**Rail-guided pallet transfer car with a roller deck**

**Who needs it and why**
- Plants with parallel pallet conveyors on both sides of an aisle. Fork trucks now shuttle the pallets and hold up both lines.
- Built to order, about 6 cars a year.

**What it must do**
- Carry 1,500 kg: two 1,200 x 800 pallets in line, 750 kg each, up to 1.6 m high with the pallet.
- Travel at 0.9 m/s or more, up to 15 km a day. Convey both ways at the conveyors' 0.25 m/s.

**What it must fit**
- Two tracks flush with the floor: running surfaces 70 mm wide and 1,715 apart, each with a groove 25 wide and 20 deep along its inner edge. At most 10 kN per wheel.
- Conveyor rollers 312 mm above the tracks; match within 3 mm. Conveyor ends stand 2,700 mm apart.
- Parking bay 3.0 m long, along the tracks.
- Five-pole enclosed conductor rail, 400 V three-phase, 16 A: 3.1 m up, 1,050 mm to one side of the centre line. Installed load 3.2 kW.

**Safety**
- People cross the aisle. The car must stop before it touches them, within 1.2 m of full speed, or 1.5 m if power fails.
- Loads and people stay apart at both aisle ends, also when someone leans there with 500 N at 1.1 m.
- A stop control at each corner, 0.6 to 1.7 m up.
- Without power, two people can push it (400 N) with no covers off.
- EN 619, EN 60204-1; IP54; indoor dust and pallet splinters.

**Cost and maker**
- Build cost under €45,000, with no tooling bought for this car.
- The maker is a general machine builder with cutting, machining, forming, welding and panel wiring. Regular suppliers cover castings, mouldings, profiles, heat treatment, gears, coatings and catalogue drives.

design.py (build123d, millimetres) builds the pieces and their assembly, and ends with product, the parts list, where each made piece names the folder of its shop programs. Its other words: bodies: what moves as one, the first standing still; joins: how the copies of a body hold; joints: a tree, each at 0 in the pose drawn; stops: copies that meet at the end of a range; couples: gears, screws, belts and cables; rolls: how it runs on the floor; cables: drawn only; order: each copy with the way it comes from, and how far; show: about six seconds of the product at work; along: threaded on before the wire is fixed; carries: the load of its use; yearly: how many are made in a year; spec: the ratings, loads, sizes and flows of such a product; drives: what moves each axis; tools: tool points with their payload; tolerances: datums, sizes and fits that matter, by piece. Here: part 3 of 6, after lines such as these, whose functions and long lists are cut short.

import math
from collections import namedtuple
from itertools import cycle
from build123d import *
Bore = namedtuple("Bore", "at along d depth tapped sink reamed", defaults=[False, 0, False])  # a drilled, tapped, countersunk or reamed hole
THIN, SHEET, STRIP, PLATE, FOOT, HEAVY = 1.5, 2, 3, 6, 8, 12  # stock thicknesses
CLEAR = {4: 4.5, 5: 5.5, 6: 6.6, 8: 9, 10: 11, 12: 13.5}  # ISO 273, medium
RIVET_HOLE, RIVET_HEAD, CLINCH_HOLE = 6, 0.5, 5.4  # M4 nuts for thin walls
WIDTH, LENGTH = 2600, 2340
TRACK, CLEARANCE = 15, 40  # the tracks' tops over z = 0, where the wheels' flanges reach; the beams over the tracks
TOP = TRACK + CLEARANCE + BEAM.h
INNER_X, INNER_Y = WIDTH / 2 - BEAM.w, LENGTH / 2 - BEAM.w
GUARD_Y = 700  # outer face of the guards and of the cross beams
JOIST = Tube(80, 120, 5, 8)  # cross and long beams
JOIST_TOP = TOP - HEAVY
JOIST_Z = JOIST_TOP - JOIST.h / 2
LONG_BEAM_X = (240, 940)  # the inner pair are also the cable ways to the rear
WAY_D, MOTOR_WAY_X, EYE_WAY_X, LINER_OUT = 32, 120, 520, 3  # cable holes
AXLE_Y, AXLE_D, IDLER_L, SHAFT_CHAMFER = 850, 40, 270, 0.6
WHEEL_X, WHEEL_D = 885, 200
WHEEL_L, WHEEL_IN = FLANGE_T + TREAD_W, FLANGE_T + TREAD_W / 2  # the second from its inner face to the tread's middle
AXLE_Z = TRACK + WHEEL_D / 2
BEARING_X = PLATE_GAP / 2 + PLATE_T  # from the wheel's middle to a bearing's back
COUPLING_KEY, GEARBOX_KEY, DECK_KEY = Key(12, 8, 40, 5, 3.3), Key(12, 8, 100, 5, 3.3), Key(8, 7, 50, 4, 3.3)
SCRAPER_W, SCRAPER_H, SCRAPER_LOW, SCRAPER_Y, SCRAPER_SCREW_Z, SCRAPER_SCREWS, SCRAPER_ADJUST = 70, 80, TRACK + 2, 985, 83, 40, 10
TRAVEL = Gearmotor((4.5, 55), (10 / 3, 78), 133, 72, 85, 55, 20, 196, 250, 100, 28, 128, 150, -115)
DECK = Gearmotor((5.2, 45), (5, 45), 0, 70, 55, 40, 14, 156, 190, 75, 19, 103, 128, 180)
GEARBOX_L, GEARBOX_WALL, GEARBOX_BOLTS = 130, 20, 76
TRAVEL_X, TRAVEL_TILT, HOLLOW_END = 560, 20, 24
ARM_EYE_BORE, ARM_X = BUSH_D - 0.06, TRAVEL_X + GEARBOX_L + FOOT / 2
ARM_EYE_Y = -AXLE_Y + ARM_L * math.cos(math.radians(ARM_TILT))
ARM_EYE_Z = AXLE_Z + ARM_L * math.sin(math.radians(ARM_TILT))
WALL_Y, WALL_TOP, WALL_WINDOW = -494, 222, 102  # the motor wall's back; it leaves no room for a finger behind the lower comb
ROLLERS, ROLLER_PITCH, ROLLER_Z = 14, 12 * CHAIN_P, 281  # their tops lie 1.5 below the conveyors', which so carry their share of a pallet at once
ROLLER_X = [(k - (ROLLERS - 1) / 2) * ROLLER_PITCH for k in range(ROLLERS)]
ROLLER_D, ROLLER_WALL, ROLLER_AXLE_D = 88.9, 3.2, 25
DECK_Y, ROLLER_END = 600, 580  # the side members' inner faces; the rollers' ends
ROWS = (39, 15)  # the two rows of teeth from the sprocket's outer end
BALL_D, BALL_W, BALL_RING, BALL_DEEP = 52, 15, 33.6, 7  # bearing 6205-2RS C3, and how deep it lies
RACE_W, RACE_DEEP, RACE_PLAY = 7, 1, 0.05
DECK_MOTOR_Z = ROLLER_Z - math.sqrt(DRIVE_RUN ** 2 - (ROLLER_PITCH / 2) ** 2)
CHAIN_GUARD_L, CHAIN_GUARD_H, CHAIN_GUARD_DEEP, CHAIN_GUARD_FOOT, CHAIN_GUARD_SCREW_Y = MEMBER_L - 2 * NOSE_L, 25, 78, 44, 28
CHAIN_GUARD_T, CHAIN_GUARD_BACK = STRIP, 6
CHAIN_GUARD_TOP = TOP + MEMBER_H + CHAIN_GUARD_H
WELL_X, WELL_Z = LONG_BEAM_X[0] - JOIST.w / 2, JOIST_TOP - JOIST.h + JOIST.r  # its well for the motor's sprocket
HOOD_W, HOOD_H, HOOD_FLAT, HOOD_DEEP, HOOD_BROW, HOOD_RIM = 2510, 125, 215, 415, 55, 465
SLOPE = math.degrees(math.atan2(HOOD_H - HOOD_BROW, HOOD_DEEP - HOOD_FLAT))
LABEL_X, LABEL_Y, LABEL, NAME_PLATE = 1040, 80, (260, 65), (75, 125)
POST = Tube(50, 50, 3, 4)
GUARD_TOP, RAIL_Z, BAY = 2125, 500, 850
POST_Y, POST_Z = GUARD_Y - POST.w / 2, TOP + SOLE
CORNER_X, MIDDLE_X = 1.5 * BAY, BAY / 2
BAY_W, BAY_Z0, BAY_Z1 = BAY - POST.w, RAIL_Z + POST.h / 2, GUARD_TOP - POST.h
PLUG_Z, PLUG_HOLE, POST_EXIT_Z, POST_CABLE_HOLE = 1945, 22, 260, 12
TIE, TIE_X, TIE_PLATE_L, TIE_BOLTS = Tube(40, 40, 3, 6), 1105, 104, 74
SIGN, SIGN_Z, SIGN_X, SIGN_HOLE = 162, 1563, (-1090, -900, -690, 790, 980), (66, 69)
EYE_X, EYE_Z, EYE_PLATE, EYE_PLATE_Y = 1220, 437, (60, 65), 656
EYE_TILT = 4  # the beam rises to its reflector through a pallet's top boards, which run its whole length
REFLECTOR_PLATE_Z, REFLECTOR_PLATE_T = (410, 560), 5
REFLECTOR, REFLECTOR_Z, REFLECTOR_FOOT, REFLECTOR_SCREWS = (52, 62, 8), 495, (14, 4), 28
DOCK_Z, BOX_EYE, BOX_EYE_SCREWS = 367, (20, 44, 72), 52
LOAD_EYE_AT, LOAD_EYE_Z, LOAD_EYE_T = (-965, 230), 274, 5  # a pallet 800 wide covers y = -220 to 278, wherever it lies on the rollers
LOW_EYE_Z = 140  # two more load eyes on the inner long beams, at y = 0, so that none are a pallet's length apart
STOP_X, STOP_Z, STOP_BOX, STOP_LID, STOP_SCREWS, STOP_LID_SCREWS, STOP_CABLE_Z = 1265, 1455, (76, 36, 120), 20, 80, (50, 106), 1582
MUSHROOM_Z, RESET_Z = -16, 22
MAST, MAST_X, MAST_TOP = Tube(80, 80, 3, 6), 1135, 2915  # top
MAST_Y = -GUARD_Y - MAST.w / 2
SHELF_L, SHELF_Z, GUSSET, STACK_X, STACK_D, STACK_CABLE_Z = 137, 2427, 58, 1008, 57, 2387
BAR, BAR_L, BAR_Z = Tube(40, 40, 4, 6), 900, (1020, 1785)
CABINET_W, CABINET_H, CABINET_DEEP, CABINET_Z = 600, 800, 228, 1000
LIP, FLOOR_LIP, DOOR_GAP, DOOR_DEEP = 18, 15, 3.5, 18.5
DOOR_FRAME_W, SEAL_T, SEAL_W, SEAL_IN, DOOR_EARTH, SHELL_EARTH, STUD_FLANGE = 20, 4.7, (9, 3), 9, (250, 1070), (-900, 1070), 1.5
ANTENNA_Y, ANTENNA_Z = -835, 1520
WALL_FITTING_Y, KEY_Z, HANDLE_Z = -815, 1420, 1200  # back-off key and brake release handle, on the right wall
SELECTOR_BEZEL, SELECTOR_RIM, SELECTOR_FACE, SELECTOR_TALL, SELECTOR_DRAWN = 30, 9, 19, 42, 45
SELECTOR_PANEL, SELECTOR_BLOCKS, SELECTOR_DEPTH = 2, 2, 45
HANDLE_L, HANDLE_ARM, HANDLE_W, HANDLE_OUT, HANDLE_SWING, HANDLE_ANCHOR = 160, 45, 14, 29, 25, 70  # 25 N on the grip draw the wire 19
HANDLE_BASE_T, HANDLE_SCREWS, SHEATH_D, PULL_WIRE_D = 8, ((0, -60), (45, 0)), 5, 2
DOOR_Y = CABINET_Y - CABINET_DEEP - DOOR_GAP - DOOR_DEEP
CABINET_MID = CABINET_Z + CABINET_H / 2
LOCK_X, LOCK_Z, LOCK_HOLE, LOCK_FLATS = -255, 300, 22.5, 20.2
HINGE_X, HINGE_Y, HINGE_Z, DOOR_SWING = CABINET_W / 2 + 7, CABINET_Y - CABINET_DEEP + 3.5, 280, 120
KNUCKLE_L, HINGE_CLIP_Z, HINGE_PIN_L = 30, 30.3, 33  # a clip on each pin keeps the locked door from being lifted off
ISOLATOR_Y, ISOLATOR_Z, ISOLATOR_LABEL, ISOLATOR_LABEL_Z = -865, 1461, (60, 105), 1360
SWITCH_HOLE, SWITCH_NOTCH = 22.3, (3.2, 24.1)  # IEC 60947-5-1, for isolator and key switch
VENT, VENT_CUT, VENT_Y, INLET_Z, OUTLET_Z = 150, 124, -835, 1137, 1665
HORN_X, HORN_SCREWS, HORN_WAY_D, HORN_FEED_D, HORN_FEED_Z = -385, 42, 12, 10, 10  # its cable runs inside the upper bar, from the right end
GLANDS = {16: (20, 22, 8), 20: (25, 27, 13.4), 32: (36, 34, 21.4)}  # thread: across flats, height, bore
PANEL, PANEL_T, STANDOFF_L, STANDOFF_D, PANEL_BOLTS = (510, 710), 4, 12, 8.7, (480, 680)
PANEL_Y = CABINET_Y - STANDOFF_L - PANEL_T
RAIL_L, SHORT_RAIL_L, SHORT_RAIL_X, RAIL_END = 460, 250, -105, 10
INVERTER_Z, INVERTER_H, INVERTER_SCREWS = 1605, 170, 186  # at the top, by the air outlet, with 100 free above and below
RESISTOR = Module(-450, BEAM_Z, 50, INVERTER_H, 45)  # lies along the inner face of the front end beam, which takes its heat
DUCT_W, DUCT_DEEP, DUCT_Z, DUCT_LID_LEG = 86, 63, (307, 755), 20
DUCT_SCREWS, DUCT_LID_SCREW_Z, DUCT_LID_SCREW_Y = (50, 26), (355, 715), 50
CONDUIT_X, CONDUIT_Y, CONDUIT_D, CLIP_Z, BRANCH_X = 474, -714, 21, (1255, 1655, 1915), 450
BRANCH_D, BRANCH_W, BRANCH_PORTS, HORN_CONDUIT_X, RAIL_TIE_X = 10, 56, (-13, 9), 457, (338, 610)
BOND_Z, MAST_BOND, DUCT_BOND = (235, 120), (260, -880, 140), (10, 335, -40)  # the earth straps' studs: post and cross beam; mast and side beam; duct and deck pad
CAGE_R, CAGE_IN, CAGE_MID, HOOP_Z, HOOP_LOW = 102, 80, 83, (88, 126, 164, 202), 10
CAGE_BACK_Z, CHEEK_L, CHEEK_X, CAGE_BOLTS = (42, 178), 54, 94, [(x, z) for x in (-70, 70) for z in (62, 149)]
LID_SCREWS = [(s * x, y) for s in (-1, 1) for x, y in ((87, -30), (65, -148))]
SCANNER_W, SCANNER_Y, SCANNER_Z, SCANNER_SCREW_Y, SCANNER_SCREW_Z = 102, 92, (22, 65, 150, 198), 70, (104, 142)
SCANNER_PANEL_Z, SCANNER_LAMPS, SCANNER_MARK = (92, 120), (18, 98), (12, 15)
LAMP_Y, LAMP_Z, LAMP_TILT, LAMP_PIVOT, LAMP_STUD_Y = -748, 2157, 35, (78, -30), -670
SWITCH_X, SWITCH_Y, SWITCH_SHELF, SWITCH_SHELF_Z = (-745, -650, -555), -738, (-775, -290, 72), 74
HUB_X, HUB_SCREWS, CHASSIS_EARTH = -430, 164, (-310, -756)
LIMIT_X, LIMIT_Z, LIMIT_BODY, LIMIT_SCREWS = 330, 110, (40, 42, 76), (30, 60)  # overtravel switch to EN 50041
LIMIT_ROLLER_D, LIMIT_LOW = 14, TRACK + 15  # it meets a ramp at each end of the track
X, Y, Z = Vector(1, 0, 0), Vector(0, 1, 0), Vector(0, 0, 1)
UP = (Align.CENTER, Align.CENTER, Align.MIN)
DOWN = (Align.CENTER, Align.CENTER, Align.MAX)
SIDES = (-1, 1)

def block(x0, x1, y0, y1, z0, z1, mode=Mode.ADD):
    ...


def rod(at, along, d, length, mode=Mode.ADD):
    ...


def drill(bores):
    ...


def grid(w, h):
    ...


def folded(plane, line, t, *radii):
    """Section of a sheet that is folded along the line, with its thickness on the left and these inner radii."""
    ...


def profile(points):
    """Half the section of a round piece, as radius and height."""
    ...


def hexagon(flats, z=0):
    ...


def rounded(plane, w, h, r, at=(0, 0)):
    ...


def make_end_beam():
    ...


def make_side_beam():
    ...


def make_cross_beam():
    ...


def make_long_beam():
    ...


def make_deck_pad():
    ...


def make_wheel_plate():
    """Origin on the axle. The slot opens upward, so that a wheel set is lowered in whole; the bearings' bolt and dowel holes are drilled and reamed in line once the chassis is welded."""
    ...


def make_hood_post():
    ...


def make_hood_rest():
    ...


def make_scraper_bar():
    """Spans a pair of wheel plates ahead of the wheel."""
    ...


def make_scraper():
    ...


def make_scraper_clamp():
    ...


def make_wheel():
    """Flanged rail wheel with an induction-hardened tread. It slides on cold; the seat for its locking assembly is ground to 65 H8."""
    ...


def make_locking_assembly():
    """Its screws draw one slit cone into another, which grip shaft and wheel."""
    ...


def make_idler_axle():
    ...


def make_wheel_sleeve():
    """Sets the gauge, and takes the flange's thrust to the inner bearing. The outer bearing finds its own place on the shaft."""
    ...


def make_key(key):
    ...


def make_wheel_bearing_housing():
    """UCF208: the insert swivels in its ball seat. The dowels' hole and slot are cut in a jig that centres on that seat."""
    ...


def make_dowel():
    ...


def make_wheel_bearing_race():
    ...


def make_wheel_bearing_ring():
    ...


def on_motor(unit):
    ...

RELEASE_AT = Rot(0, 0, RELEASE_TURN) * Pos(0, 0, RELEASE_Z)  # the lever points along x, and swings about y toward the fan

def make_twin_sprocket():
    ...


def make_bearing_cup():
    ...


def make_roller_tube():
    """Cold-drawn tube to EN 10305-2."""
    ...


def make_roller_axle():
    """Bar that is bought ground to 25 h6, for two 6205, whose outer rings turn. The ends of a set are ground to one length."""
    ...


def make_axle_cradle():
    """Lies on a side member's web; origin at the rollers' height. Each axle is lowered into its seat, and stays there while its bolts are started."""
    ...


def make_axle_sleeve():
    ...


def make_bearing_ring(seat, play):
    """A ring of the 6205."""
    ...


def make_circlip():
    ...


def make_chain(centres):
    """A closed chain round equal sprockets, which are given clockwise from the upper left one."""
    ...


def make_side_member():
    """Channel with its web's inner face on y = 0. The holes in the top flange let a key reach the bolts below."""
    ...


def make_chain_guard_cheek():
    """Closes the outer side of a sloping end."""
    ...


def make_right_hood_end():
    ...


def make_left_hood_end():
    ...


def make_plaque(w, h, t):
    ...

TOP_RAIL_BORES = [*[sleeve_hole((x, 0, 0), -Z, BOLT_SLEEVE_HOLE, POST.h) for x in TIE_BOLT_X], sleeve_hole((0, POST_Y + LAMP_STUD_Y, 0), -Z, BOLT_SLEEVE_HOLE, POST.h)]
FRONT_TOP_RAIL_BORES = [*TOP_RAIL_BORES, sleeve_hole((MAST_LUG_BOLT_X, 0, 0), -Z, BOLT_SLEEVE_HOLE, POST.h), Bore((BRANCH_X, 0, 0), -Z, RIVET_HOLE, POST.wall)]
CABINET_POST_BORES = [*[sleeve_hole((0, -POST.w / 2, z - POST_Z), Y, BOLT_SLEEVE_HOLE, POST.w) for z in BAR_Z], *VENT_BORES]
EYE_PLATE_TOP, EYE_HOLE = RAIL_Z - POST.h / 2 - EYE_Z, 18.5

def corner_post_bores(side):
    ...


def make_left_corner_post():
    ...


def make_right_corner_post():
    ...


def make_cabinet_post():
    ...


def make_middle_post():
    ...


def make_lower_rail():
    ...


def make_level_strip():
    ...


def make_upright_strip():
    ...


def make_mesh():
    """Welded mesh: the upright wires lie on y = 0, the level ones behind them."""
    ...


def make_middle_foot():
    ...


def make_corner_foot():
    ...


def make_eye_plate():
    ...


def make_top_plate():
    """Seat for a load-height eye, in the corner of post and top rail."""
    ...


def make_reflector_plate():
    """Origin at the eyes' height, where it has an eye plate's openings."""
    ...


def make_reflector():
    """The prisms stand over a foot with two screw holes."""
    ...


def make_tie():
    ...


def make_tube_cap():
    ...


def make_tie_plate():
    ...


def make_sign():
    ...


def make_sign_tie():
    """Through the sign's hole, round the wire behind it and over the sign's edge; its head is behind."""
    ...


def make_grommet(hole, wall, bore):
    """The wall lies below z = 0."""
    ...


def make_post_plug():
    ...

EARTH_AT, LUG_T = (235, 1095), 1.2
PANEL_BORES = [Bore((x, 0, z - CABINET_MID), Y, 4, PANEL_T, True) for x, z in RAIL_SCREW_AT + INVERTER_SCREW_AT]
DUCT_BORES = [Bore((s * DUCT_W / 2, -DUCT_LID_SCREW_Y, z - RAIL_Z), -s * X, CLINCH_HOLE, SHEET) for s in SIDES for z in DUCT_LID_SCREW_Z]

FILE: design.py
def make_door_seal():
    """A foamed-on bead at its free height. The shut door presses only its narrow crest, so that the locks turn easily."""
    with BuildPart() as seal:
        for s, mode in ((1, Mode.ADD), (-1, Mode.SUBTRACT)):
            for rise, width in zip((0, SEAL_T), SEAL_W):
                with BuildSketch(Plane.XZ.offset(-DOOR_DEEP - rise)):
                    RectangleRounded(CABINET_W - 2 * SEAL_IN + s * width, CABINET_H - 2 * SEAL_IN + s * width, SEAL_IN + s * width / 2)
            loft(ruled=True, mode=mode)
    return seal.part


def make_earth_stud():
    with BuildPart() as stud:
        Cylinder(7, STUD_FLANGE, align=UP)
        Cylinder(2.5, 10, align=UP)
    return stud.part


def make_antenna():
    with BuildPart() as puck:
        Cylinder(24, 16, align=UP)
        fillet(puck.edges().sort_by(Axis.Z)[-1], 6)
        Cylinder(8, 10, align=DOWN)
    return puck.part


def hinge_lug(start, inner):
    """A sector of 20 degrees beside the hinge's upper knuckle; two of them end the door's swing."""
    with BuildSketch() as lug:
        Polygon((0, 0), *[(p.X, p.Y) for p in (Vector(12, 0).rotate(Axis.Z, start + turn) for turn in (0, 20))], align=None)
        Circle(inner, mode=Mode.SUBTRACT)
    return lug.sketch


def make_hinge_pin_half():
    with BuildPart() as half:
        Cylinder(6, KNUCKLE_L, align=DOWN)
        groove = [(3, HINGE_CLIP_Z), (2.5, HINGE_CLIP_Z), (2.5, HINGE_CLIP_Z + 0.75), (3, HINGE_CLIP_Z + 0.75)]  # DIN 6799
        revolve(profile([(0, 0), (3, 0), *groove, (3, HINGE_PIN_L - 0.6), (2.4, HINGE_PIN_L), (0, HINGE_PIN_L)]), Axis.Z)
        block(CABINET_W / 2 - HINGE_X, -4, 1.5, 20, -KNUCKLE_L, -0.5)
        extrude(hinge_lug(DOOR_SWING - 70, 4), -8)
        extrude(hinge_lug(DOOR_SWING - 70, 6.3), 8)
    return half.part


def make_hinge_eye_half():
    with BuildPart() as half:
        Cylinder(6, KNUCKLE_L, align=UP)
        block(CABINET_W / 2 - HINGE_X, -3, DOOR_Y + DOOR_DEEP - HINGE_Y, DOOR_Y + 4 - HINGE_Y, 0.5, KNUCKLE_L)
        block(-5.5, -3, 0, -8, 0.5, KNUCKLE_L)
        extrude(hinge_lug(-90, 4).moved(Pos(0, 0, 0.5)), 8)
        drill([Bore((0, 0, 0), Z, 6.1, KNUCKLE_L)])
    return half.part


def make_hinge_clip():
    with BuildPart() as clip:  # DIN 6799
        with BuildSketch():
            Circle(5.5)
            Circle(2.5, mode=Mode.SUBTRACT)
            Rectangle(6, 4.1, align=(Align.MIN, Align.CENTER), mode=Mode.SUBTRACT)
        extrude(amount=0.7)
    return clip.part


CAM_T, CAM_Z = 4, -DOOR_DEEP - DOOR_GAP - THIN  # the cam's face, behind the cabinet's lip


def make_lock_housing():
    with BuildPart() as housing:
        revolve(profile([(4.05, CAM_Z + 0.1), (11, CAM_Z + 0.1), (11, 0), (14, 0), (14, 3), (12.5, 5), (8.05, 5), (8.05, -8), (4.05, -8)]), Axis.Z)
        for s in SIDES:
            block(s * (LOCK_FLATS - 0.2) / 2, s * 12, -12, 12, CAM_Z, 0, Mode.SUBTRACT)
    return housing.part


def make_lock_spindle():
    with BuildPart() as spindle:
        revolve(profile([(0, CAM_Z), (4, CAM_Z), (4, -8), (8, -8), (8, -3), (4, -3), (4, 4), (0, 4)]), Axis.Z)
        block(-7, 7, -1.2, 1.2, -3, 4)  # the two bits for the key
        block(-2.8, 2.8, -2.8, 2.8, CAM_Z - CAM_T + 0.2, CAM_Z)
        drill([Bore((0, 0, CAM_Z - CAM_T), Z, 4, 12)])
    return spindle.part


def make_lock_cam():
    with BuildPart() as cam:
        for z, width in ((-CAM_T, 20), (-2.5, 20), (0, 8)):  # its ramps draw the door onto the seal
            with BuildSketch(Plane.XY.offset(CAM_Z + z)):
                SlotCenterPoint((-15, 0), (0, 0), width)
        loft(ruled=True)
        block(-2.85, 2.85, -2.85, 2.85, CAM_Z - CAM_T, CAM_Z, Mode.SUBTRACT)
    return cam.part


def make_gland(d):
    flats, high, bore = GLANDS[d]
    with BuildPart() as gland:
        extrude(hexagon(flats), 5)
        extrude(hexagon(flats, 7), 0.65 * high - 7)
        rod((0, 0, 0), Z, flats - 1, high)
        fillet(gland.edges().sort_by(Axis.Z)[-1], (flats - bore) / 2 - 1.5)
        rod((0, 0, 0), -Z, d, 8)
        Hole(bore / 2)
    return gland.part


def make_nut(d, flats, high):
    with BuildPart() as nut:
        extrude(hexagon(flats), high)
        Hole(d / 2)
    return nut.part


def make_vent(deep):
    """Louvred filter that snaps into the wall from outside (+z); with the fan it is deeper."""
    half = VENT_CUT / 2 - 0.1
    with BuildPart() as vent:
        extrude(rounded(Plane.XY, VENT, VENT, 6), 6)
        extrude(rounded(Plane.XY, 2 * half, 2 * half, 3), -deep)
        for s in SIDES:
            block(s * half, s * (half + 0.6), -10, 10, -THIN - 3, -THIN)  # barbs
            block(s * (half - 3), s * (half - 1.2), -12, 12, -deep, 0, Mode.SUBTRACT)
        with Locations((0, 0, 6)), GridLocations(0, 10, 1, 12):
            Box(VENT_CUT - 10, 5, 8, align=DOWN, mode=Mode.SUBTRACT)
        drill([Bore((0, 0, -1), -Z, VENT_CUT - 10, deep)])
        rod((0, 0, -1), -Z, 44, deep - 1)  # hub
    return vent.part


def make_isolator_switch():
    """The switch block inside the wall, with its neck through it and a rib in the wall's notch."""
    with BuildPart() as switch:
        extrude(rounded(Plane.XY.offset(-THIN), 52, 56, 4), -54)
        rod((0, 0, -THIN), Z, 22, THIN + 8)
        block(0.1 - SWITCH_NOTCH[0] / 2, SWITCH_NOTCH[0] / 2 - 0.1, 0, SWITCH_NOTCH[1] - SWITCH_HOLE / 2 - 0.2, -THIN, -0.1)
    return switch.part


def make_isolator_plate():
    with BuildPart() as plate:
        extrude(rounded(Plane.XY, 64, 64, 6), 9)
        rod((0, 0, 9), Z, 62, 12)
        drill([Bore((0, 0, 0), Z, 22, 9)])
    return plate.part


def make_isolator_knob():
    with BuildPart() as knob:
        rod((0, 0, 21), Z, 56, 5)
        extrude(rounded(Plane.XY.offset(26), 14, 56, 5), 16)
        fillet(knob.edges().group_by(Axis.Z)[-1], 3)
    return knob.part


def make_key_switch_head():
    with BuildPart() as head:
        with Locations((0, 0, SELECTOR_RIM / 2)):
            Cylinder(SELECTOR_BEZEL / 2, SELECTOR_RIM)
        chamfer(head.edges().group_by(Axis.Z)[-1], 1.5)
        with Locations((0, 0, -8)):
            Cylinder(11, 16)  # M22 barrel through the panel
        with Locations((0, 11.5, -0.4 * SELECTOR_PANEL)):
            Box(3, 2.4, 0.8 * SELECTOR_PANEL)  # lug that sits in the hole's notch
        with Locations((0, 0, SELECTOR_RIM / 2 + 1)):
            Cylinder(SELECTOR_FACE / 2 + 0.15, SELECTOR_RIM - 2, mode=Mode.SUBTRACT)  # pocket for the turning part
        with Locations((0, 0, -9)):
            Cylinder(8, 14, mode=Mode.SUBTRACT)
        block(-1.6, 1.6, 7, 13, -16, -13, Mode.SUBTRACT)  # notch for the carrier's key
    return head.part


def make_key_switch_nut():
    with BuildPart() as nut:
        with Locations((0, 0, -SELECTOR_PANEL - 2.5)):
            Cylinder(14.3, 5)
            Cylinder(11, 5, mode=Mode.SUBTRACT)
            with PolarLocations(14.6, 12):
                Cylinder(1.2, 5, mode=Mode.SUBTRACT)  # grips for the ring spanner
    return nut.part

def make_key_switch_lock():
    with BuildPart() as lock:
        with Locations((0, 0, SELECTOR_RIM / 2 + 1.75)):
            Cylinder(SELECTOR_FACE / 2, SELECTOR_RIM - 0.5)
        chamfer(lock.edges().group_by(Axis.Z)[-1], 0.6)
        with Locations((0, 0, (SELECTOR_RIM + SELECTOR_TALL) / 2 - 6)):
            Box(2, 8, SELECTOR_TALL - SELECTOR_RIM - 12)  # the key's blade
        with BuildSketch(Plane.YZ):
            with Locations((0, SELECTOR_TALL - 10)):
                RectangleRounded(24, 20, 7)
            with Locations((0, SELECTOR_TALL - 5)):
                Circle(2.5, mode=Mode.SUBTRACT)  # for a key ring
        extrude(amount=1, both=True)
    return lock.part


def make_key_switch_contacts():
    deep = SELECTOR_DEPTH - 20
    with BuildPart() as blocks:
        with Locations((0, 0, -16)):
            Box(30, 34, 8)  # carrier, clamped on the barrel
        with Locations((0, 0, -14)):
            Cylinder(11.05, 4, mode=Mode.SUBTRACT)
        block(-1.5, 1.5, 8, 12, -16, -13.2)  # key
        with Locations((0, 0, -20 - deep / 2)):
            with GridLocations(20, 1, SELECTOR_BLOCKS, 1):
                Box(9.8, 40, deep)
        with Locations((0, 0, -SELECTOR_DEPTH)):
            with GridLocations(20, 30, SELECTOR_BLOCKS, 2):
                Cylinder(3.3, 8, mode=Mode.SUBTRACT)
        with Locations((0, 0, -SELECTOR_DEPTH + 3)):
            with GridLocations(20, 30, SELECTOR_BLOCKS, 2):
                Cylinder(2.9, 2)  # terminal screws
                with Locations((0, 0, -1)):
                    Box(5, 0.8, 1.2, mode=Mode.SUBTRACT)
        with Locations((0, 0, -SELECTOR_DEPTH + 8)):
            with GridLocations(20, 40, SELECTOR_BLOCKS, 2):
                Box(5, 8, 4, mode=Mode.SUBTRACT)  # wire entries
    return blocks.part


def make_handle_base():
    """Origin on the wall, under the pivot. Two pins stop the handle's arm, and the pull cable's sheath ends in the lug below it."""
    low, high, stop = HANDLE_OUT - 3.1, HANDLE_OUT + 3.1, HANDLE_W / 2 + 4.05
    with BuildPart() as base:
        extrude(rounded(Plane.XY, HANDLE_ARM + 32, HANDLE_ANCHOR + 42, 6, (HANDLE_ARM / 2, 9 - HANDLE_ANCHOR / 2)), HANDLE_BASE_T)
        revolve(profile([(0, 0), (10, 0), (10, low), (5, low), (5, high), (8, high), (8, high + 3), (0, high + 3)]), Axis.Z)
        for at in (Vector(28, -stop), Vector(28, stop).rotate(Axis.Z, HANDLE_SWING)):
            rod(at, Z, 8, high)
        block(HANDLE_ARM - 8, HANDLE_ARM + 8, -HANDLE_ANCHOR - 10, -HANDLE_ANCHOR, 0, HANDLE_OUT + 8)
        drill([Bore((HANDLE_ARM, -HANDLE_ANCHOR, HANDLE_OUT), -Y, SHEATH_D + 0.2, 10), *[Bore((x, y, 0), Z, 5, HANDLE_BASE_T) for x, y in HANDLE_SCREWS]])
    return base.part


def make_release_handle():
    """Pulled toward the door, it lifts the travel brake; let go, the brake's springs bring it back."""
    with BuildPart() as handle:
        with BuildSketch(Plane.XY.offset(HANDLE_OUT)):
            Circle(13)
            SlotCenterPoint((HANDLE_ARM / 2, 0), (0, 0), HANDLE_W)
            SlotCenterPoint((0, HANDLE_L / 4), (0, 0), HANDLE_W)
            Circle(5.05, mode=Mode.SUBTRACT)
        extrude(amount=3, both=True)
        rod((0, HANDLE_L - 100, HANDLE_OUT), Y, 20, 100)
        fillet(handle.edges().sort_by(Axis.Y)[-1], 6)
        drill([Bore((HANDLE_ARM, -HANDLE_W / 2, HANDLE_OUT), Y, PULL_WIRE_D + 1, HANDLE_W)])
    return handle.part


def make_mounting_plate():
    with BuildPart() as plate:
        extrude(rounded(Plane.XZ, *PANEL, 5), -PANEL_T)
        drill([Bore((x, 0, z), Y, 7.5, PANEL_T) for x, z in grid(*PANEL_BOLTS)] + PANEL_BORES)
    return plate.part


def make_mounting_rail(length):
    """Top-hat rail to EN 60715, 35 x 7.5."""
    half = length / 2
    with BuildPart() as rail:
        block(-half, half, -7.5, 0, -13.5, 13.5)
        block(-half, half, -7.5, -6.5, -17.5, 17.5)
        block(-half, half, -7.5, -1, -12.5, 12.5, Mode.SUBTRACT)
        drill([Bore((s * (half - RAIL_END), 0, 0), -Y, 5.2, 1) for s in SIDES])
    return rail.part


def make_module(module, poles):
    """A device that clips on the rail: its terminals lie on the steps above and below its nose."""
    w, h = module.w / 2, module.h / 2
    with BuildPart() as case:
        block(-w, w, -0.65 * module.deep, -3, -h, h)
        block(-w, w, -module.deep, -10, -0.55 * h, 0.55 * h)
        block(-w, w, -7.5, 0, -17, 17, Mode.SUBTRACT)
        block(-w, w, -7.5, -6.45, -17.55, 17.55, Mode.SUBTRACT)
        block(-w, w, -22, 0, -20.5, -19, Mode.SUBTRACT)  # frees the lower catch
        block(-w, w, -22, -7.5, -17.55, -16, Mode.SUBTRACT)
        with Locations(Plane.XZ.offset(0.65 * module.deep)), GridLocations(module.w / poles, 1.55 * h, poles, 2):
            Box(min(6, 0.6 * module.w / poles), 6, 8, mode=Mode.SUBTRACT)
    return case.part


def make_inverter(module):
    """A case on a finned heat sink, with a screw ear above and below; the braking resistor has the same form."""
    w, h = module.w / 2, module.h / 2
    with BuildPart() as case:
        extrude(rounded(Plane.XZ, module.w, INVERTER_SCREWS + 16, 4), 2)
        block(-w, w, -module.deep, 0, -h, h)
        with Locations((0, -13, 0)), GridLocations(10, 0, int(module.w // 10) - 1, 1):
            Box(6, 18, module.h, mode=Mode.SUBTRACT)
        block(-0.6 * w, 0.6 * w, -module.deep, 1 - module.deep, 0.2 * h, 0.8 * h, Mode.SUBTRACT)
        drill([Bore((0, 0, s * INVERTER_SCREWS / 2), -Y, CLEAR[4], 2) for s in SIDES])
    return case.part


def make_earth_lug():
    with BuildPart() as lug:
        with BuildSketch():
            SlotCenterPoint((0, -5), (0, 0), 11)
            Circle(2.65, mode=Mode.SUBTRACT)
        extrude(amount=LUG_T)
        rod((0, -9, 4), -Y, 8, 12)
    return lug.part


def make_duct():
    """Origin on the lower rail's face. The slots in its sides take cable ties."""
    half = DUCT_W / 2
    with BuildPart() as duct:
        extrude(folded(Plane.XY.offset(DUCT_Z[0] - RAIL_Z), [(half, -DUCT_DEEP), (half, 0), (-half, 0), (-half, -DUCT_DEEP)], SHEET, SHEET), DUCT_Z[1] - DUCT_Z[0], dir=Z)
        with BuildSketch(Plane.YZ):
            with Locations((-25, sum(DUCT_Z) / 2 - RAIL_Z)), GridLocations(0, 50, 1, 8):
                SlotOverall(30, 8, rotation=90)
        extrude(amount=half, both=True, mode=Mode.SUBTRACT)
        drill([Bore((x, 0, z), -Y, CLEAR[4], SHEET) for x, z in grid(*DUCT_SCREWS)] + DUCT_BORES)
    return duct.part


def make_duct_lid():
    half, face = DUCT_W / 2 + SHEET, -DUCT_DEEP - 2 * SHEET
    with BuildPart() as lid:
        line = [(-half, face + DUCT_LID_LEG + 6), (-half, face), (half, face), (half, face + DUCT_LID_LEG + 6)]
        extrude(folded(Plane.XY.offset(DUCT_Z[0] - RAIL_Z), line, SHEET, SHEET), DUCT_Z[1] - DUCT_Z[0], dir=Z)
        drill([Bore(bore.at, -bore.along, 5, SHEET) for bore in DUCT_BORES])
    return lid.part


def make_conduit_clip():
    with BuildPart() as clip:
        rod((0, 0, -3), Z, CONDUIT_D + 3.4, 6)
        block(-18, 0, 8, -GUARD_Y - CONDUIT_Y, -3, 3)
        Hole(CONDUIT_D / 2 + 0.2)
    return clip.part


def make_conduit_branch():
    with BuildPart() as branch:
        extrude(rounded(Plane.XY, BRANCH_W, 36, 5), 26)
        rod((-BRANCH_W / 2 - 10, 0, 8), X, 15, BRANCH_W + 20)
        for x, z, d in zip(BRANCH_PORTS, (8, 13), (15, 25.6)):
            rod((x, -10, z), -Y, d, 16)
        drill([Bore((0, 0, 0), Z, CLEAR[4], 26), Bore((0, 0, 20), Z, 8, 6)])
    return branch.part


def make_conduit_elbow():
    """Buttons into the wall below z = 0, and takes the conduit from +y."""
    out = HORN_CONDUIT_X - BAR_L / 2
    with BuildPart() as elbow:
        add(make_grommet(HORN_FEED_D + 0.3, STRIP, 6))  # tight in its hole
        rod((0, -7, out), Y, 2 * out - 1, 24)
        drill([Bore((0, 0, 0), Z, 6, out), Bore((0, 17, out), -Y, BRANCH_D, 20)])
    return elbow.part


# ---------------------------------------------------------------- scanner cage: the end beam's face is y = 0

LID_BORES = [Bore((x, y, FOOT), -Z, 4, FOOT, True) for x, y in LID_SCREWS]
RIB_H = HOOP_Z[1] - HOOP_Z[0] - FOOT


def make_cage_back():
    half = CHEEK_X + PLATE
    with BuildPart() as back:
        block(-half, half, -PLATE, 0, *CAGE_BACK_Z)
        drill([Bore((x, 0, z), -Y, CLEAR[6], PLATE) for x, z in CAGE_BOLTS])
    return back.part


def make_cage_cheek():
    with BuildPart() as cheek:
        block(-PLATE / 2, PLATE / 2, -PLATE - CHEEK_L, -PLATE, HOOP_LOW, HOOP_Z[-1] + FOOT)
        with BuildSketch(Plane.YZ):
            with Locations((-PLATE - CHEEK_L / 2, (HOOP_LOW + FOOT + HOOP_Z[0]) / 2)):
                SlotOverall(36, 16, rotation=90)
            with Locations(*[(-PLATE - CHEEK_L / 2, z + FOOT + RIB_H / 2) for z in HOOP_Z[:-1]]):
                Circle(8)
        extrude(amount=PLATE, both=True, mode=Mode.SUBTRACT)
    return cheek.part


def cage_outline(r):
    with BuildSketch() as outline:
        with BuildLine():
            ThreePointArc((-r, -CAGE_MID), (0, -CAGE_MID - r), (r, -CAGE_MID))
            Polyline((r, -CAGE_MID), (r, -PLATE), (-r, -PLATE), (-r, -CAGE_MID))
        make_face()
    return outline.sketch


def hoop(bores):
    with BuildPart() as ring:
        extrude(cage_outline(CAGE_R), FOOT)
        extrude(cage_outline(CAGE_IN), FOOT, mode=Mode.SUBTRACT)
        for s in SIDES:
            block(s * CHEEK_X, s * CAGE_R, -PLATE - CHEEK_L, 0, 0, FOOT, Mode.SUBTRACT)
        drill(bores)
    return ring.part


def make_cage_hoop():
    return hoop([])


def make_top_hoop():
    return hoop(LID_BORES)


def make_cage_rib():
    with BuildPart() as rib:
        block(-PLATE / 2, PLATE / 2, 1 - CAGE_MID - CAGE_R, -1 - CAGE_MID - CAGE_IN, 0, RIB_H)
    return rib.part


def make_scanner_lug():
    with BuildPart() as lug:
        block(-STRIP / 2, STRIP / 2, -SCANNER_SCREW_Y - 12, -PLATE, SCANNER_SCREW_Z[0] - 12, SCANNER_SCREW_Z[1] + 12)
        drill([Bore((-STRIP / 2, -SCANNER_SCREW_Y, z), X, 6, STRIP) for z in SCANNER_SCREW_Z])
    return lug.part


def make_cage_lid():
    with BuildPart() as lid:
        extrude(cage_outline(CAGE_R - 2), SHEET)
        drill([Bore((x, y, 0), Z, CLEAR[4], SHEET) for x, y in LID_SCREWS])
    return lid.part


def scanner_outline(z, inset=0):
    r = SCANNER_W / 2 - inset
    with BuildSketch(Plane.XY.offset(z)) as outline:
        with BuildLine():
            ThreePointArc((-r, -SCANNER_Y), (0, -SCANNER_Y - r), (r, -SCANNER_Y))
            Polyline((r, -SCANNER_Y), (r, 55 - SCANNER_Y), (-r, 55 - SCANNER_Y), (-r, -SCANNER_Y))
        make_face()
    return outline.sketch


def make_scanner_body():
    face = -SCANNER_Y - SCANNER_W / 2
    with BuildPart() as body:
        extrude(scanner_outline(SCANNER_Z[1]), SCANNER_Z[2] - SCANNER_Z[1])
        block(-16, 16, face, face + 4, *SCANNER_PANEL_Z, Mode.SUBTRACT)  # status display, and its two lamps
        with Locations(*[(s * SCANNER_LAMPS[0] / 2, face + 4, SCANNER_LAMPS[1]) for s in SIDES]):
            Sphere(3.5)
        block(-SCANNER_MARK[0] / 2, SCANNER_MARK[0] / 2, face, face + 3, SCANNER_Z[1], SCANNER_Z[1] + SCANNER_MARK[1], Mode.SUBTRACT)  # marks the field's middle
        drill([Bore((s * SCANNER_W / 2, -SCANNER_SCREW_Y, z), -s * X, 5, 10) for s in SIDES for z in SCANNER_SCREW_Z])
    return body.part


def make_scanner_window():
    low, high = SCANNER_Z[:2]
    with BuildPart() as window:
        revolve(profile([(0, low), (47, low), (47, low + 6), (38, high), (0, high)]), Axis.Z)
    return window.part


def make_scanner_plug():
    with BuildPart() as plug_case:
        extrude(scanner_outline(SCANNER_Z[2], 3), 22)
        block(-30, 30, -SCANNER_Y - 10, 55 - SCANNER_Y, SCANNER_Z[2], SCANNER_Z[3])
    return plug_case.part


# ---------------------------------------------------------------- lamps, horn, buttons and eyes

def make_lamp_housing():
    """It shines toward -y from y = 0."""
    with BuildPart() as lamp:
        for y, a, b in ((0, 72, 44), (25, 72, 44), (60, 55, 30)):
            with BuildSketch(Plane.XZ.offset(-y)):
                Ellipse(a, b)
        loft(ruled=True)
        with BuildSketch(Plane.XZ.offset(-27)):  # cooling fins
            with GridLocations(10, 0, 13, 1):
                Rectangle(2.5, 100)
            Ellipse(72, 46, mode=Mode.INTERSECT)
            Rectangle(36, 50, align=(Align.CENTER, Align.MAX), mode=Mode.SUBTRACT)
        extrude(amount=-40)
        block(-12, 12, 50, LAMP_PIVOT[0], LAMP_PIVOT[1] + 2, LAMP_PIVOT[1] + 22)
        rod((-12, *LAMP_PIVOT), X, 22, 24)
        rod((-58, 52, -20), X, 14, 116)  # cable entries
        with BuildSketch(Plane.XZ):
            Ellipse(68, 40)
        extrude(amount=-3, mode=Mode.SUBTRACT)
    return lamp.part


def make_lamp_lens():
    with BuildPart() as lens:
        with BuildSketch(Plane.XZ.offset(-3)):
            Ellipse(67.9, 39.9)
        extrude(amount=2)
        with Locations(Plane.XZ.offset(-1)), GridLocations(62, 0, 2, 1):
            Cone(28, 20, 5, align=UP)
    return lens.part


LAMP_AT = Pos(0, LAMP_Y, LAMP_Z) * Rot(LAMP_TILT, 0, 0)


def make_lamp_bracket():
    """The lamp's own fork, with its clamp bolt and M8 stud; origin on the top rail."""
    pivot = (LAMP_AT * Pos(0, *LAMP_PIVOT)).position - Vector(0, LAMP_STUD_Y, GUARD_TOP)
    with BuildPart() as fork:
        block(-15, 15, pivot.Y - 7, pivot.Y + 13, 0, pivot.Z + 8)
        block(-15, 15, -12, 12, 0, STRIP)
        block(-12, 12, -20, 20, STRIP, pivot.Z + 8, Mode.SUBTRACT)
        for s in SIDES:
            rod(pivot + X * (15 * s), X * s, 13, 3)
        rod((0, 0, 0), -Z, 8, POST.h + 14)
    return fork.part


def make_horn():
    """Origin on the carrier bar's face: the sounder above, the trumpet below and leaning forward."""
    with BuildPart() as horn:
        with Locations((0, -40, 12)):
            seam = [(35, 11), (33.5, 11), (33.5, 13), (35, 13)]
            add(revolve(profile([(0, 0), (30, 0), (35, 8), *seam, (35, 26), (33, 28), (32, 50), (26, 55), (0, 55)]), Axis.Z, mode=Mode.PRIVATE))
        with Locations((0, -40, 42)), PolarLocations(38.5, 8, start_angle=22.5):  # flutes in the cap
            Cylinder(8, 30, align=UP, mode=Mode.SUBTRACT)
        extrude(rounded(Plane.XZ, HORN_SCREWS + 14, 36, 5, (0, 8)), 4)
        block(-18, 18, -20, 0, 12, 26)
        rod((0, 0, 0), Y, HORN_WAY_D - 0.4, BAR.wall + 1)  # cable spout
        with Locations(Plane((0, -40, 18), z_dir=(0, -0.2, -1))):
            Cone(12, 28, 120, align=UP)
            with Locations((0, 0, 20)):
                Cone(12, 25.5, 100, align=UP, mode=Mode.SUBTRACT)
        split(bisect_by=Plane((0, -60, -80), z_dir=(0, -0.8, -0.6)), keep=Keep.BOTTOM)
        drill([Bore((s * HORN_SCREWS / 2, 0, 0), -Y, CLEAR[4], 4) for s in SIDES])
    return horn.part


def make_stop_box():
    """Its back is on y = 0; the gland is on top."""
    w, deep, h = STOP_BOX
    with BuildPart() as box:
        extrude(rounded(Plane.XZ, w, h, 4), deep)
        extrude(rounded(Plane.XZ.offset(3), w - 6, h - 26, 3), deep, mode=Mode.SUBTRACT)
        with Locations((0, -deep / 2, h / 2)):
            add(extrude(hexagon(20), 12, mode=Mode.PRIVATE))
            Cylinder(9, 22, align=UP)
        drill([Bore((0, -deep / 2, 33), Z, 7, h)])
        drill([Bore((0, 0, s * STOP_SCREWS / 2), -Y, CLEAR[4], 3) for s in SIDES])
        drill([Bore((x, -deep, z), Y, 4, 14) for x, z in grid(*STOP_LID_SCREWS)])
    return box.part


def make_stop_lid():
    w, _, h = STOP_BOX
    with BuildPart() as lid:
        extrude(rounded(Plane.XZ, w, h, 4), STOP_LID)
        fillet(lid.edges().group_by(Axis.Y)[0], 2)
        extrude(rounded(Plane.XZ, w - 6, h - 26, 3), STOP_LID - 3, mode=Mode.SUBTRACT)
        for x, z in grid(*STOP_LID_SCREWS):
            drill([Bore((x, 0, z), -Y, CLEAR[4], STOP_LID), Bore((x, -STOP_LID, z), Y, 8.4, 4)])
        drill([Bore((0, 0, z), -Y, 22.5, STOP_LID) for z in (MUSHROOM_Z, RESET_Z)])
    return lid.part


def make_stop_contacts():
    """The contact and lamp blocks that clip behind both buttons."""
    with BuildPart() as blocks:
        block(-15, 15, 4 - STOP_BOX[1], -6, MUSHROOM_Z - 14, RESET_Z + 10)
    return blocks.part


def make_stop_legend():
    with BuildPart() as disc:
        with BuildSketch():
            Circle(30)
            Circle(11.25, mode=Mode.SUBTRACT)
            with Locations((0, RESET_Z - MUSHROOM_Z)):
                Circle(15.2, mode=Mode.SUBTRACT)
        extrude(amount=1)
    return disc.part


def make_stop_button():
    with BuildPart() as button:
        revolve(profile([(0, -STOP_LID - 4), (11.2, -STOP_LID - 4), (11.2, 1), (14.5, 1), (14.5, 12), (12, 14), (12, 24), (19, 26), (19, 38), (0, 38)]), Axis.Z)
        fillet(button.edges().sort_by(Axis.Z)[-1], 7)
    return button.part


def make_reset_button():
    with BuildPart() as button:
        revolve(profile([(0, -STOP_LID - 4), (11.2, -STOP_LID - 4), (11.2, 0), (15, 0), (15, 9), (11.5, 10), (11.5, 15), (0, 15)]), Axis.Z)
        fillet(button.edges().sort_by(Axis.Z)[-1], 3)
    return button.part


def make_barrel_sensor(d, flats, nose, tail, elbow=0):
    """It looks toward -z; its own nut seats on z = 0, and its M12 plug ends it."""
    with BuildPart() as sensor:
        rod((0, 0, -nose), Z, d, nose + tail - 14)
        extrude(hexagon(flats), 4)
        rod((0, 0, 0), Z, 14, tail)
        if elbow:
            rod((0, 0, tail - 7), -Y, 11, elbow)
    return sensor.part


def make_box_eye(lens):
    """Its back is on x = 0, and its M12 plug hangs below."""
    t, w, h = BOX_EYE
    with BuildPart() as eye:
        extrude(rounded(Plane.YZ, w, h, 3), t)
        rod((t / 2, 0, -h / 2), -Z, 14, 12)
        drill([Bore(Vector(t / 2, 0, 0) + lens * (Vector(t, w, h).dot(lens) / 2), -lens, 16, 1)])
        drill([Bore((0, 0, s * BOX_EYE_SCREWS / 2), X, CLEAR[4], t) for s in SIDES])
    return eye.part


def make_limit_switch():
    w, deep, h = LIMIT_BODY
    roller = LIMIT_LOW + LIMIT_ROLLER_D / 2 - LIMIT_Z
    with BuildPart() as switch:
        extrude(rounded(Plane.XZ, w, h, 3), deep)
        block(-16, 16, -5, 5 - deep, -h / 2, -h / 2 - 18)
        rod((0, -deep / 2, -h / 2), -Z, 12, -h / 2 - roller)
        rod((-3, -deep / 2, roller), X, LIMIT_ROLLER_D, 6)
        rod((0, -deep / 2, h / 2), Z, 22, 18)
        for s in SIDES:
            at = Vector(s * LIMIT_SCREWS[0] / 2, -deep, s * LIMIT_SCREWS[1] / 2)
            drill([Bore(at, Y, 5.3, deep), Bore(at, Y, 11, deep - 6)])
    return switch.part


HUB_PORTS = [(x, y) for x in (-60, -30, 0, 30, 60) for y in (-13, 13)]


def make_sensor_hub():
    with BuildPart() as hub:
        extrude(rounded(Plane.XY, HUB_SCREWS + 16, 54, 5), 20)
        for x, y in HUB_PORTS:
            rod((x, y, 20), Z, 14, 20)
        rod((HUB_SCREWS / 2 + 8, 14, 10), X, 16, 12)
        drill([Bore((s * HUB_SCREWS / 2, 0, 0), Z, CLEAR[4], 20) for s in SIDES])
    return hub.part


# ---------------------------------------------------------------- fasteners: the head seats on z = 0

def shank(d, length):
    revolve(profile([(0, 0), (d / 2, 0), (d / 2, 0.6 - length), (d / 2 - 0.6, -length), (0, -length)]), Axis.Z)


def make_cap_screw(d, length):
    head, key = {4: (7, 3), 6: (10, 5), 8: (13, 6), 10: (16, 8)}[d]  # ISO 4762
    with BuildPart() as screw:
        Cylinder(head / 2, d, align=UP)
        chamfer(screw.edges().sort_by(Axis.Z)[-1], d / 12)
        extrude(hexagon(key, d), -0.55 * d, mode=Mode.SUBTRACT)
        shank(d, length)
    return screw.part


def make_button_screw(d, length):
    head, key = {4: (7.6, 2.5), 5: (9.5, 3), 6: (10.5, 4)}[d]  # ISO 7380
    high = 0.55 * d
    with BuildPart() as screw:
        with BuildSketch(Plane.XZ):
            with BuildLine():
                Polyline((0.35 * d, high), (0, high), (0, 0), (head / 2, 0), (head / 2, 0.15 * high))
                RadiusArc((head / 2, 0.15 * high), (0.35 * d, high), -0.6 * head)
            make_face()
        revolve(axis=Axis.Z)
        extrude(hexagon(key, high), -0.6 * high, mode=Mode.SUBTRACT)
        shank(d, length)
    return screw.part


def make_sunk_screw(length):
    with BuildPart() as screw:  # ISO 10642 M8
        Cone(4, 8.96, 4.96, align=DOWN)
        shank(8, length)
        extrude(hexagon(5), -3.5, mode=Mode.SUBTRACT)
    return screw.part


def hex_head(flats, high):
    extrude(hexagon(flats), high)
    Cone(0.475 * flats + 1.732 * high, 0.475 * flats, high, align=UP, mode=Mode.INTERSECT)


def flange_head(d, high):
    flats, flange, edge = {5: (8, 11.8, 1), 8: (13, 18, 1.2), 10: (15, 22.3, 1.5), 12: (16, 26.6, 1.8)}[d]  # DIN 6921, DIN 6923
    hex_head(flats, high)
    revolve(profile([(0, 0), (flange / 2, 0), (flange / 2, edge), (flats / 2 - 0.2, edge + 0.22 * (flange - flats)), (0, edge + 0.22 * (flange - flats))]), Axis.Z)


def make_hex_bolt(d, length):
    with BuildPart() as bolt:
        hex_head(*{10: (16, 6.4), 14: (21, 8.8)}[d])  # ISO 4017
        shank(d, length)
    return bolt.part


def make_flange_bolt(d, length):
    with BuildPart() as bolt:
        flange_head(d, {8: 8.1, 10: 9.2, 12: 11.5}[d])
        shank(d, length)
    return bolt.part


def make_flange_nut(d):
    with BuildPart() as nut:
        flange_head(d, d)
        Hole(d / 2)
    return nut.part


def make_lock_nut():
    with BuildPart() as nut:  # ISO 7040 M12
        hex_head(18, 10.8)
        with Locations((0, 0, 10.8)):
            Cone(8.45, 7.2, 3.6, align=UP)
        Hole(6)
    return nut.part


def make_rivet_nut():
    with BuildPart() as nut:
        Cylinder(3.45, RIVET_HEAD, align=UP)
        Cylinder(RIVET_HOLE / 2, 10, align=DOWN)
        Hole(2)
        drill([Bore((0, 0, RIVET_HEAD), -Z, 4.7, 6)])
    return nut.part


def make_clinch_nut():
    with BuildPart() as nut:  # M4
        Cylinder(3.95, 2, align=UP)
        Cylinder(CLINCH_HOLE / 2, 0.9, align=DOWN)
        Hole(2)
    return nut.part


def make_set_screw(d, length):
    with BuildPart() as screw:  # ISO 4026
        shank(d, length)
        extrude(hexagon(d / 2), -0.39 * length, mode=Mode.SUBTRACT)
    return screw.part


# ---------------------------------------------------------------- places

def aim(at, way, across=None):
    """A place whose z points that way."""
    return Plane(at, x_dir=across, z_dir=way).location


HALF_TURN = Rot(0, 0, 180)
ENDS = (Location(), HALF_TURN)  # front and rear
HANDS = ((-1, HALF_TURN), (1, Location()))  # left and right
BAYS = (-BAY, 0, BAY)
WHEELS = [Vector(s * WHEEL_X, t * AXLE_Y, AXLE_Z) for t in SIDES for s in SIDES]
FRONT_AXLE = Pos(0, -AXLE_Y, AXLE_Z)
BEARINGS = [aim(wheel + X * (u * BEARING_X), X * u, Z) for wheel in WHEELS for u in SIDES]
TRAVEL_AT = aim((TRAVEL_X, -AXLE_Y, AXLE_Z), X, (-Y).rotate(Axis.X, -TRAVEL_TILT))
DECK_AT = aim((0, WALL_Y + FOOT + GEARBOX_L, DECK_MOTOR_Z), -Y, -X)
BUSH_AT = aim((ARM_X, ARM_EYE_Y, ARM_EYE_Z), X)
TRAVEL_MOTOR_AT, DECK_MOTOR_AT = TRAVEL_AT * on_motor(TRAVEL), DECK_AT * on_motor(DECK)
LEVER_AT = TRAVEL_MOTOR_AT * RELEASE_AT
HUBS = [aim(wheel - X * math.copysign(WHEEL_IN, wheel.X), X * wheel.X, Z) for wheel in WHEELS]  # on the wheels' inner faces, looking outward
ROLLER_ENDS = [aim((x, s * ROLLER_END, ROLLER_Z), Y * -s, X) for x in ROLLER_X for s in SIDES]
ROW_Y = [row - ROLLER_END for row in ROWS]
DRIVEN = ROLLERS // 2 - 1  # the gap that the motor's chain spans
LOOPS = [k for k in range(ROLLERS - 1) if k != DRIVEN]
NOSES = [Pos(s * CHAIN_GUARD_L / 2, (CHAIN_GUARD_DEEP - CHAIN_GUARD_BACK) / 2 - DECK_Y, CHAIN_GUARD_TOP) * turn for s, turn in HANDS]
HOOD_AT = Pos(0, -GUARD_Y, TOP)
SLOPE_AT = HOOD_AT * Pos(0, -HOOD_FLAT, HOOD_H) * Rot(SLOPE, 0, 0)
CAGES = [end * Pos(0, -LENGTH / 2, TRACK) for end in ENDS]
SCRAPERS = [end * Pos(s * WHEEL_X, -SCRAPER_Y, SCRAPER_SCREW_Z) for end in ENDS for s in SIDES]
STOPS = [end * Pos(s * STOP_X, -GUARD_Y - RIVET_HEAD, STOP_Z) for end in ENDS for s in SIDES]
SIGNS = [end * Pos(x, STRIP - GUARD_Y, SIGN_Z) for end in ENDS for x in SIGN_X]
BOLT_SLEEVES = [*[Pos(s * MIDDLE_X, -POST_Y, POST_Z) * aim(bore.at, bore.along) for s in SIDES for bore in CABINET_POST_BORES if bore.sink],
                *[end * Pos(0, -POST_Y, GUARD_TOP) * aim(bore.at, bore.along) for end, bores in zip(ENDS, (FRONT_TOP_RAIL_BORES, TOP_RAIL_BORES)) for bore in bores if bore.sink]]
POST_WAYS = [end * Pos(s * CORNER_X, -POST_Y, POST_Z) * aim(bore.at, -bore.along) for end in ENDS for s in SIDES for bore in corner_post_bores(s) if bore.d == POST_CABLE_HOLE]
BEAM_WAYS = [*[aim((x, -GUARD_Y, JOIST_Z), -Y) for x in (MOTOR_WAY_X, -EYE_WAY_X, EYE_WAY_X, -LONG_BEAM_X[0])], aim((-LONG_BEAM_X[0], GUARD_Y, JOIST_Z), Y)]
CAPPED = [*[(Pos(s * TIE_X, 0, GUARD_TOP + PLATE + TIE.h / 2), GUARD_Y) for s in SIDES], *[(Pos(0, -GUARD_Y - BAR.w / 2, z) * Rot(0, 0, -90), BAR_L / 2) for z in BAR_Z]]
*CAPS, CABLE_CAP_AT = [at * end * Pos(0, STRIP - half, 0) for at, half in CAPPED for end in ENDS]
HORN_FEED_AT = aim((BAR_L / 2, -GUARD_Y - BAR.w / 2, BAR_Z[1] + HORN_FEED_Z), X, Y)
MAST_AT = Pos(MAST_X, MAST_Y, POST_Z)
DOCKS = [Pos(s * (WIDTH / 2 + RIVET_HEAD), -POST_Y, DOCK_Z) * turn for s, turn in HANDS]
DUCT_AT, BRANCH_AT = Pos(0, -GUARD_Y - RIVET_HEAD, RAIL_Z), Pos(BRANCH_X, -POST_Y, GUARD_TOP + RIVET_HEAD)
RIVETS = [*[at * aim((0, RIVET_HEAD, s * STOP_SCREWS / 2), -Y) for at in STOPS for s in SIDES], *[at * aim((-RIVET_HEAD, 0, s * BOX_EYE_SCREWS / 2), X) for at in DOCKS for s in SIDES],
          *[DUCT_AT * aim((x, RIVET_HEAD, z), -Y) for x, z in grid(*DUCT_SCREWS)], BRANCH_AT * Pos(0, 0, -RIVET_HEAD)]
EDGE_EYES = [Pos(s * EYE_X, -EYE_PLATE_Y, EYE_Z + EYE_PLATE_TOP) * Rot(EYE_TILT, 0, 0) * Pos(0, 0, -EYE_PLATE_TOP) for s in SIDES]
REFLECTORS = [Pos(s * EYE_X, GUARD_Y - POST.w - REFLECTOR_PLATE_T, REFLECTOR_Z) for s in SIDES]
EYE_BRACKET_AT = Pos(*LOAD_EYE_AT, JOIST_TOP)
LOAD_EYES = [Pos(*LOAD_EYE_AT, LOAD_EYE_Z) * HALF_TURN, *[turn * Pos(-WELL_X, 0, LOW_EYE_Z) for turn in ENDS]]
EYE_FACES = [(JOIST.w / 2 - LONG_BEAM_X[1], 1), *[(s * (WELL_X + JOIST.w), s) for s in SIDES]]  # the face that each load eye's cable follows, and the way it looks
EYE_TIE_Y, CROSS_TIE_X = ((-400, -150, 100), (-490, -200), (-490, -200)), (-740, -400, 400)
TIE_MOUNTS = [aim((DOOR_EARTH[0], DOOR_Y + THIN, DOOR_EARTH[1] + 70), Y, X), aim((MIDDLE_X, -GUARD_Y, BAY_Z1), -Y, X), *[Pos(x, -POST_Y, GUARD_TOP) for x in RAIL_TIE_X],
              *[aim((x, JOIST.w - GUARD_Y, JOIST_Z), Y, X) for x in CROSS_TIE_X], *[aim((x, y, JOIST_Z), X * s, Y) for (x, s), places in zip(EYE_FACES, EYE_TIE_Y) for y in places]]
LIMIT_AT, RESISTOR_AT = Pos(LIMIT_X, -GUARD_Y, LIMIT_Z), Pos(RESISTOR.x, -INNER_Y, RESISTOR.z) * HALF_TURN * Rot(0, 90, 0)

LOCKS = [aim((LOCK_X, DOOR_Y, CABINET_MID + s * LOCK_Z), -Y, X) for s in SIDES]
ISOLATOR_AT = aim((-CABINET_W / 2, ISOLATOR_Y, ISOLATOR_Z), -X, -Y)
ANTENNA_AT = aim((CABINET_W / 2, ANTENNA_Y, ANTENNA_Z), X)
KEY_AT, HANDLE_AT = [aim((CABINET_W / 2, WALL_FITTING_Y, z), X, Y) for z in (KEY_Z, HANDLE_Z)]
SHELF_TOP = SWITCH_SHELF_Z + PLATE
EARTH_STUDS = {  # by the copy that each is welded to; a lug points along its stud's -y
    "Cabinet door-1": aim((DOOR_EARTH[0], DOOR_Y + THIN, DOOR_EARTH[1]), Y, X),
    "Mounting plate-1": aim((EARTH_AT[0], PANEL_Y, EARTH_AT[1]), -Y, X),
    "Cabinet shell-1": aim((CABINET_W / 2 - THIN, *SHELL_EARTH), -X, -Y),
    "Switch shelf-1": aim((*CHASSIS_EARTH, SHELF_TOP), Z, Y),
    "Mast-1": aim((MAST_X, MAST_Y - MAST.h / 2, MAST_BOND[0]), -Y, X),
    "Side beam-2": aim((INNER_X, *MAST_BOND[1:]), -X, Y),
    **{host: end * aim((MIDDLE_X, -GUARD_Y, z), -Y, way) for end, hosts in zip(ENDS, (("Cabinet post-2", "Cross beam-1"), ("Middle post-2", "Cross beam-2"))) for host, z, way in zip(hosts, BOND_Z, (X, -X))},
    "Cable duct-1": aim((DUCT_BOND[0], -GUARD_Y - RIVET_HEAD, DUCT_BOND[1]), Y, -X),
    "Deck pad-1": aim((DUCT_BOND[2], -POST_Y, TOP), Z, Y),
}
OWN_STUDS = [host for host in EARTH_STUDS if host not in ("Cabinet door-1", "Cabinet shell-1")]  # the enclosure comes with the other two
STACK_AT = Pos(STACK_X, MAST_Y, SHELF_Z + PLATE)
TOW_AT = Pos(MAST_X, MAST_Y, MAST_TOP + FOOT)
EYE_TAIL, EYE_ELBOW, SWITCH_TAIL = 40, 26, 45
FRONT, TURNED = Rot(90, 0, 0), Rot(0, 180, 0)  # z toward -y; upside down
OUTWARD = Rot(0, 90, 0)  # z toward +x

if __name__ == "__main__":
    end_beam, side_beam, cross_beam, long_beam, deck_pad = make_end_beam(), make_side_beam(), make_cross_beam(), make_long_beam(), make_deck_pad()
    wheel_plate, hood_post, scraper_bar, scraper, scraper_clamp = make_wheel_plate(), make_hood_post(), make_scraper_bar(), make_scraper(), make_scraper_clamp()
    wheel, idler_axle, wheel_sleeve, locking_assembly, coupling_key = make_wheel(), make_idler_axle(), make_wheel_sleeve(), make_locking_assembly(), make_key(COUPLING_KEY)
    bearing_housing, bearing_race, bearing_ring, dowel = make_wheel_bearing_housing(), make_wheel_bearing_race(), make_wheel_bearing_ring(), make_dowel()
    member, roller_tube, roller_axle, sprocket, cup = make_side_member(), make_roller_tube(), make_roller_axle(), make_twin_sprocket(), make_bearing_cup()
    outer_ring, inner_ring = make_bearing_ring(BALL_D, RACE_PLAY), make_bearing_ring(ROLLER_AXLE_D, 0)
    circlip, axle_sleeve, cradle, loop, guard_cheek = make_circlip(), make_axle_sleeve(), make_axle_cradle(), make_chain([(0, 0), (ROLLER_PITCH, 0)]), make_chain_guard_cheek()
    left_end, right_end, hood_rest, label = make_left_hood_end(), make_right_hood_end(), make_hood_rest(), make_plaque(*LABEL, 0.3)
    left_post, right_post, cabinet_post, plain_post, rail = make_left_corner_post(), make_right_corner_post(), make_cabinet_post(), make_middle_post(), make_lower_rail()
    level_strip, upright_strip, mesh, middle_foot, corner_foot = make_level_strip(), make_upright_strip(), make_mesh(), make_middle_foot(), make_corner_foot()
    eye_plate, top_plate, reflector_plate, reflector = make_eye_plate(), make_top_plate(), make_reflector_plate(), make_reflector()
    tie, tube_cap, tie_plate, sign, sign_tie, post_plug = make_tie(), make_tube_cap(), make_tie_plate(), make_sign(), make_sign_tie(), make_post_plug()
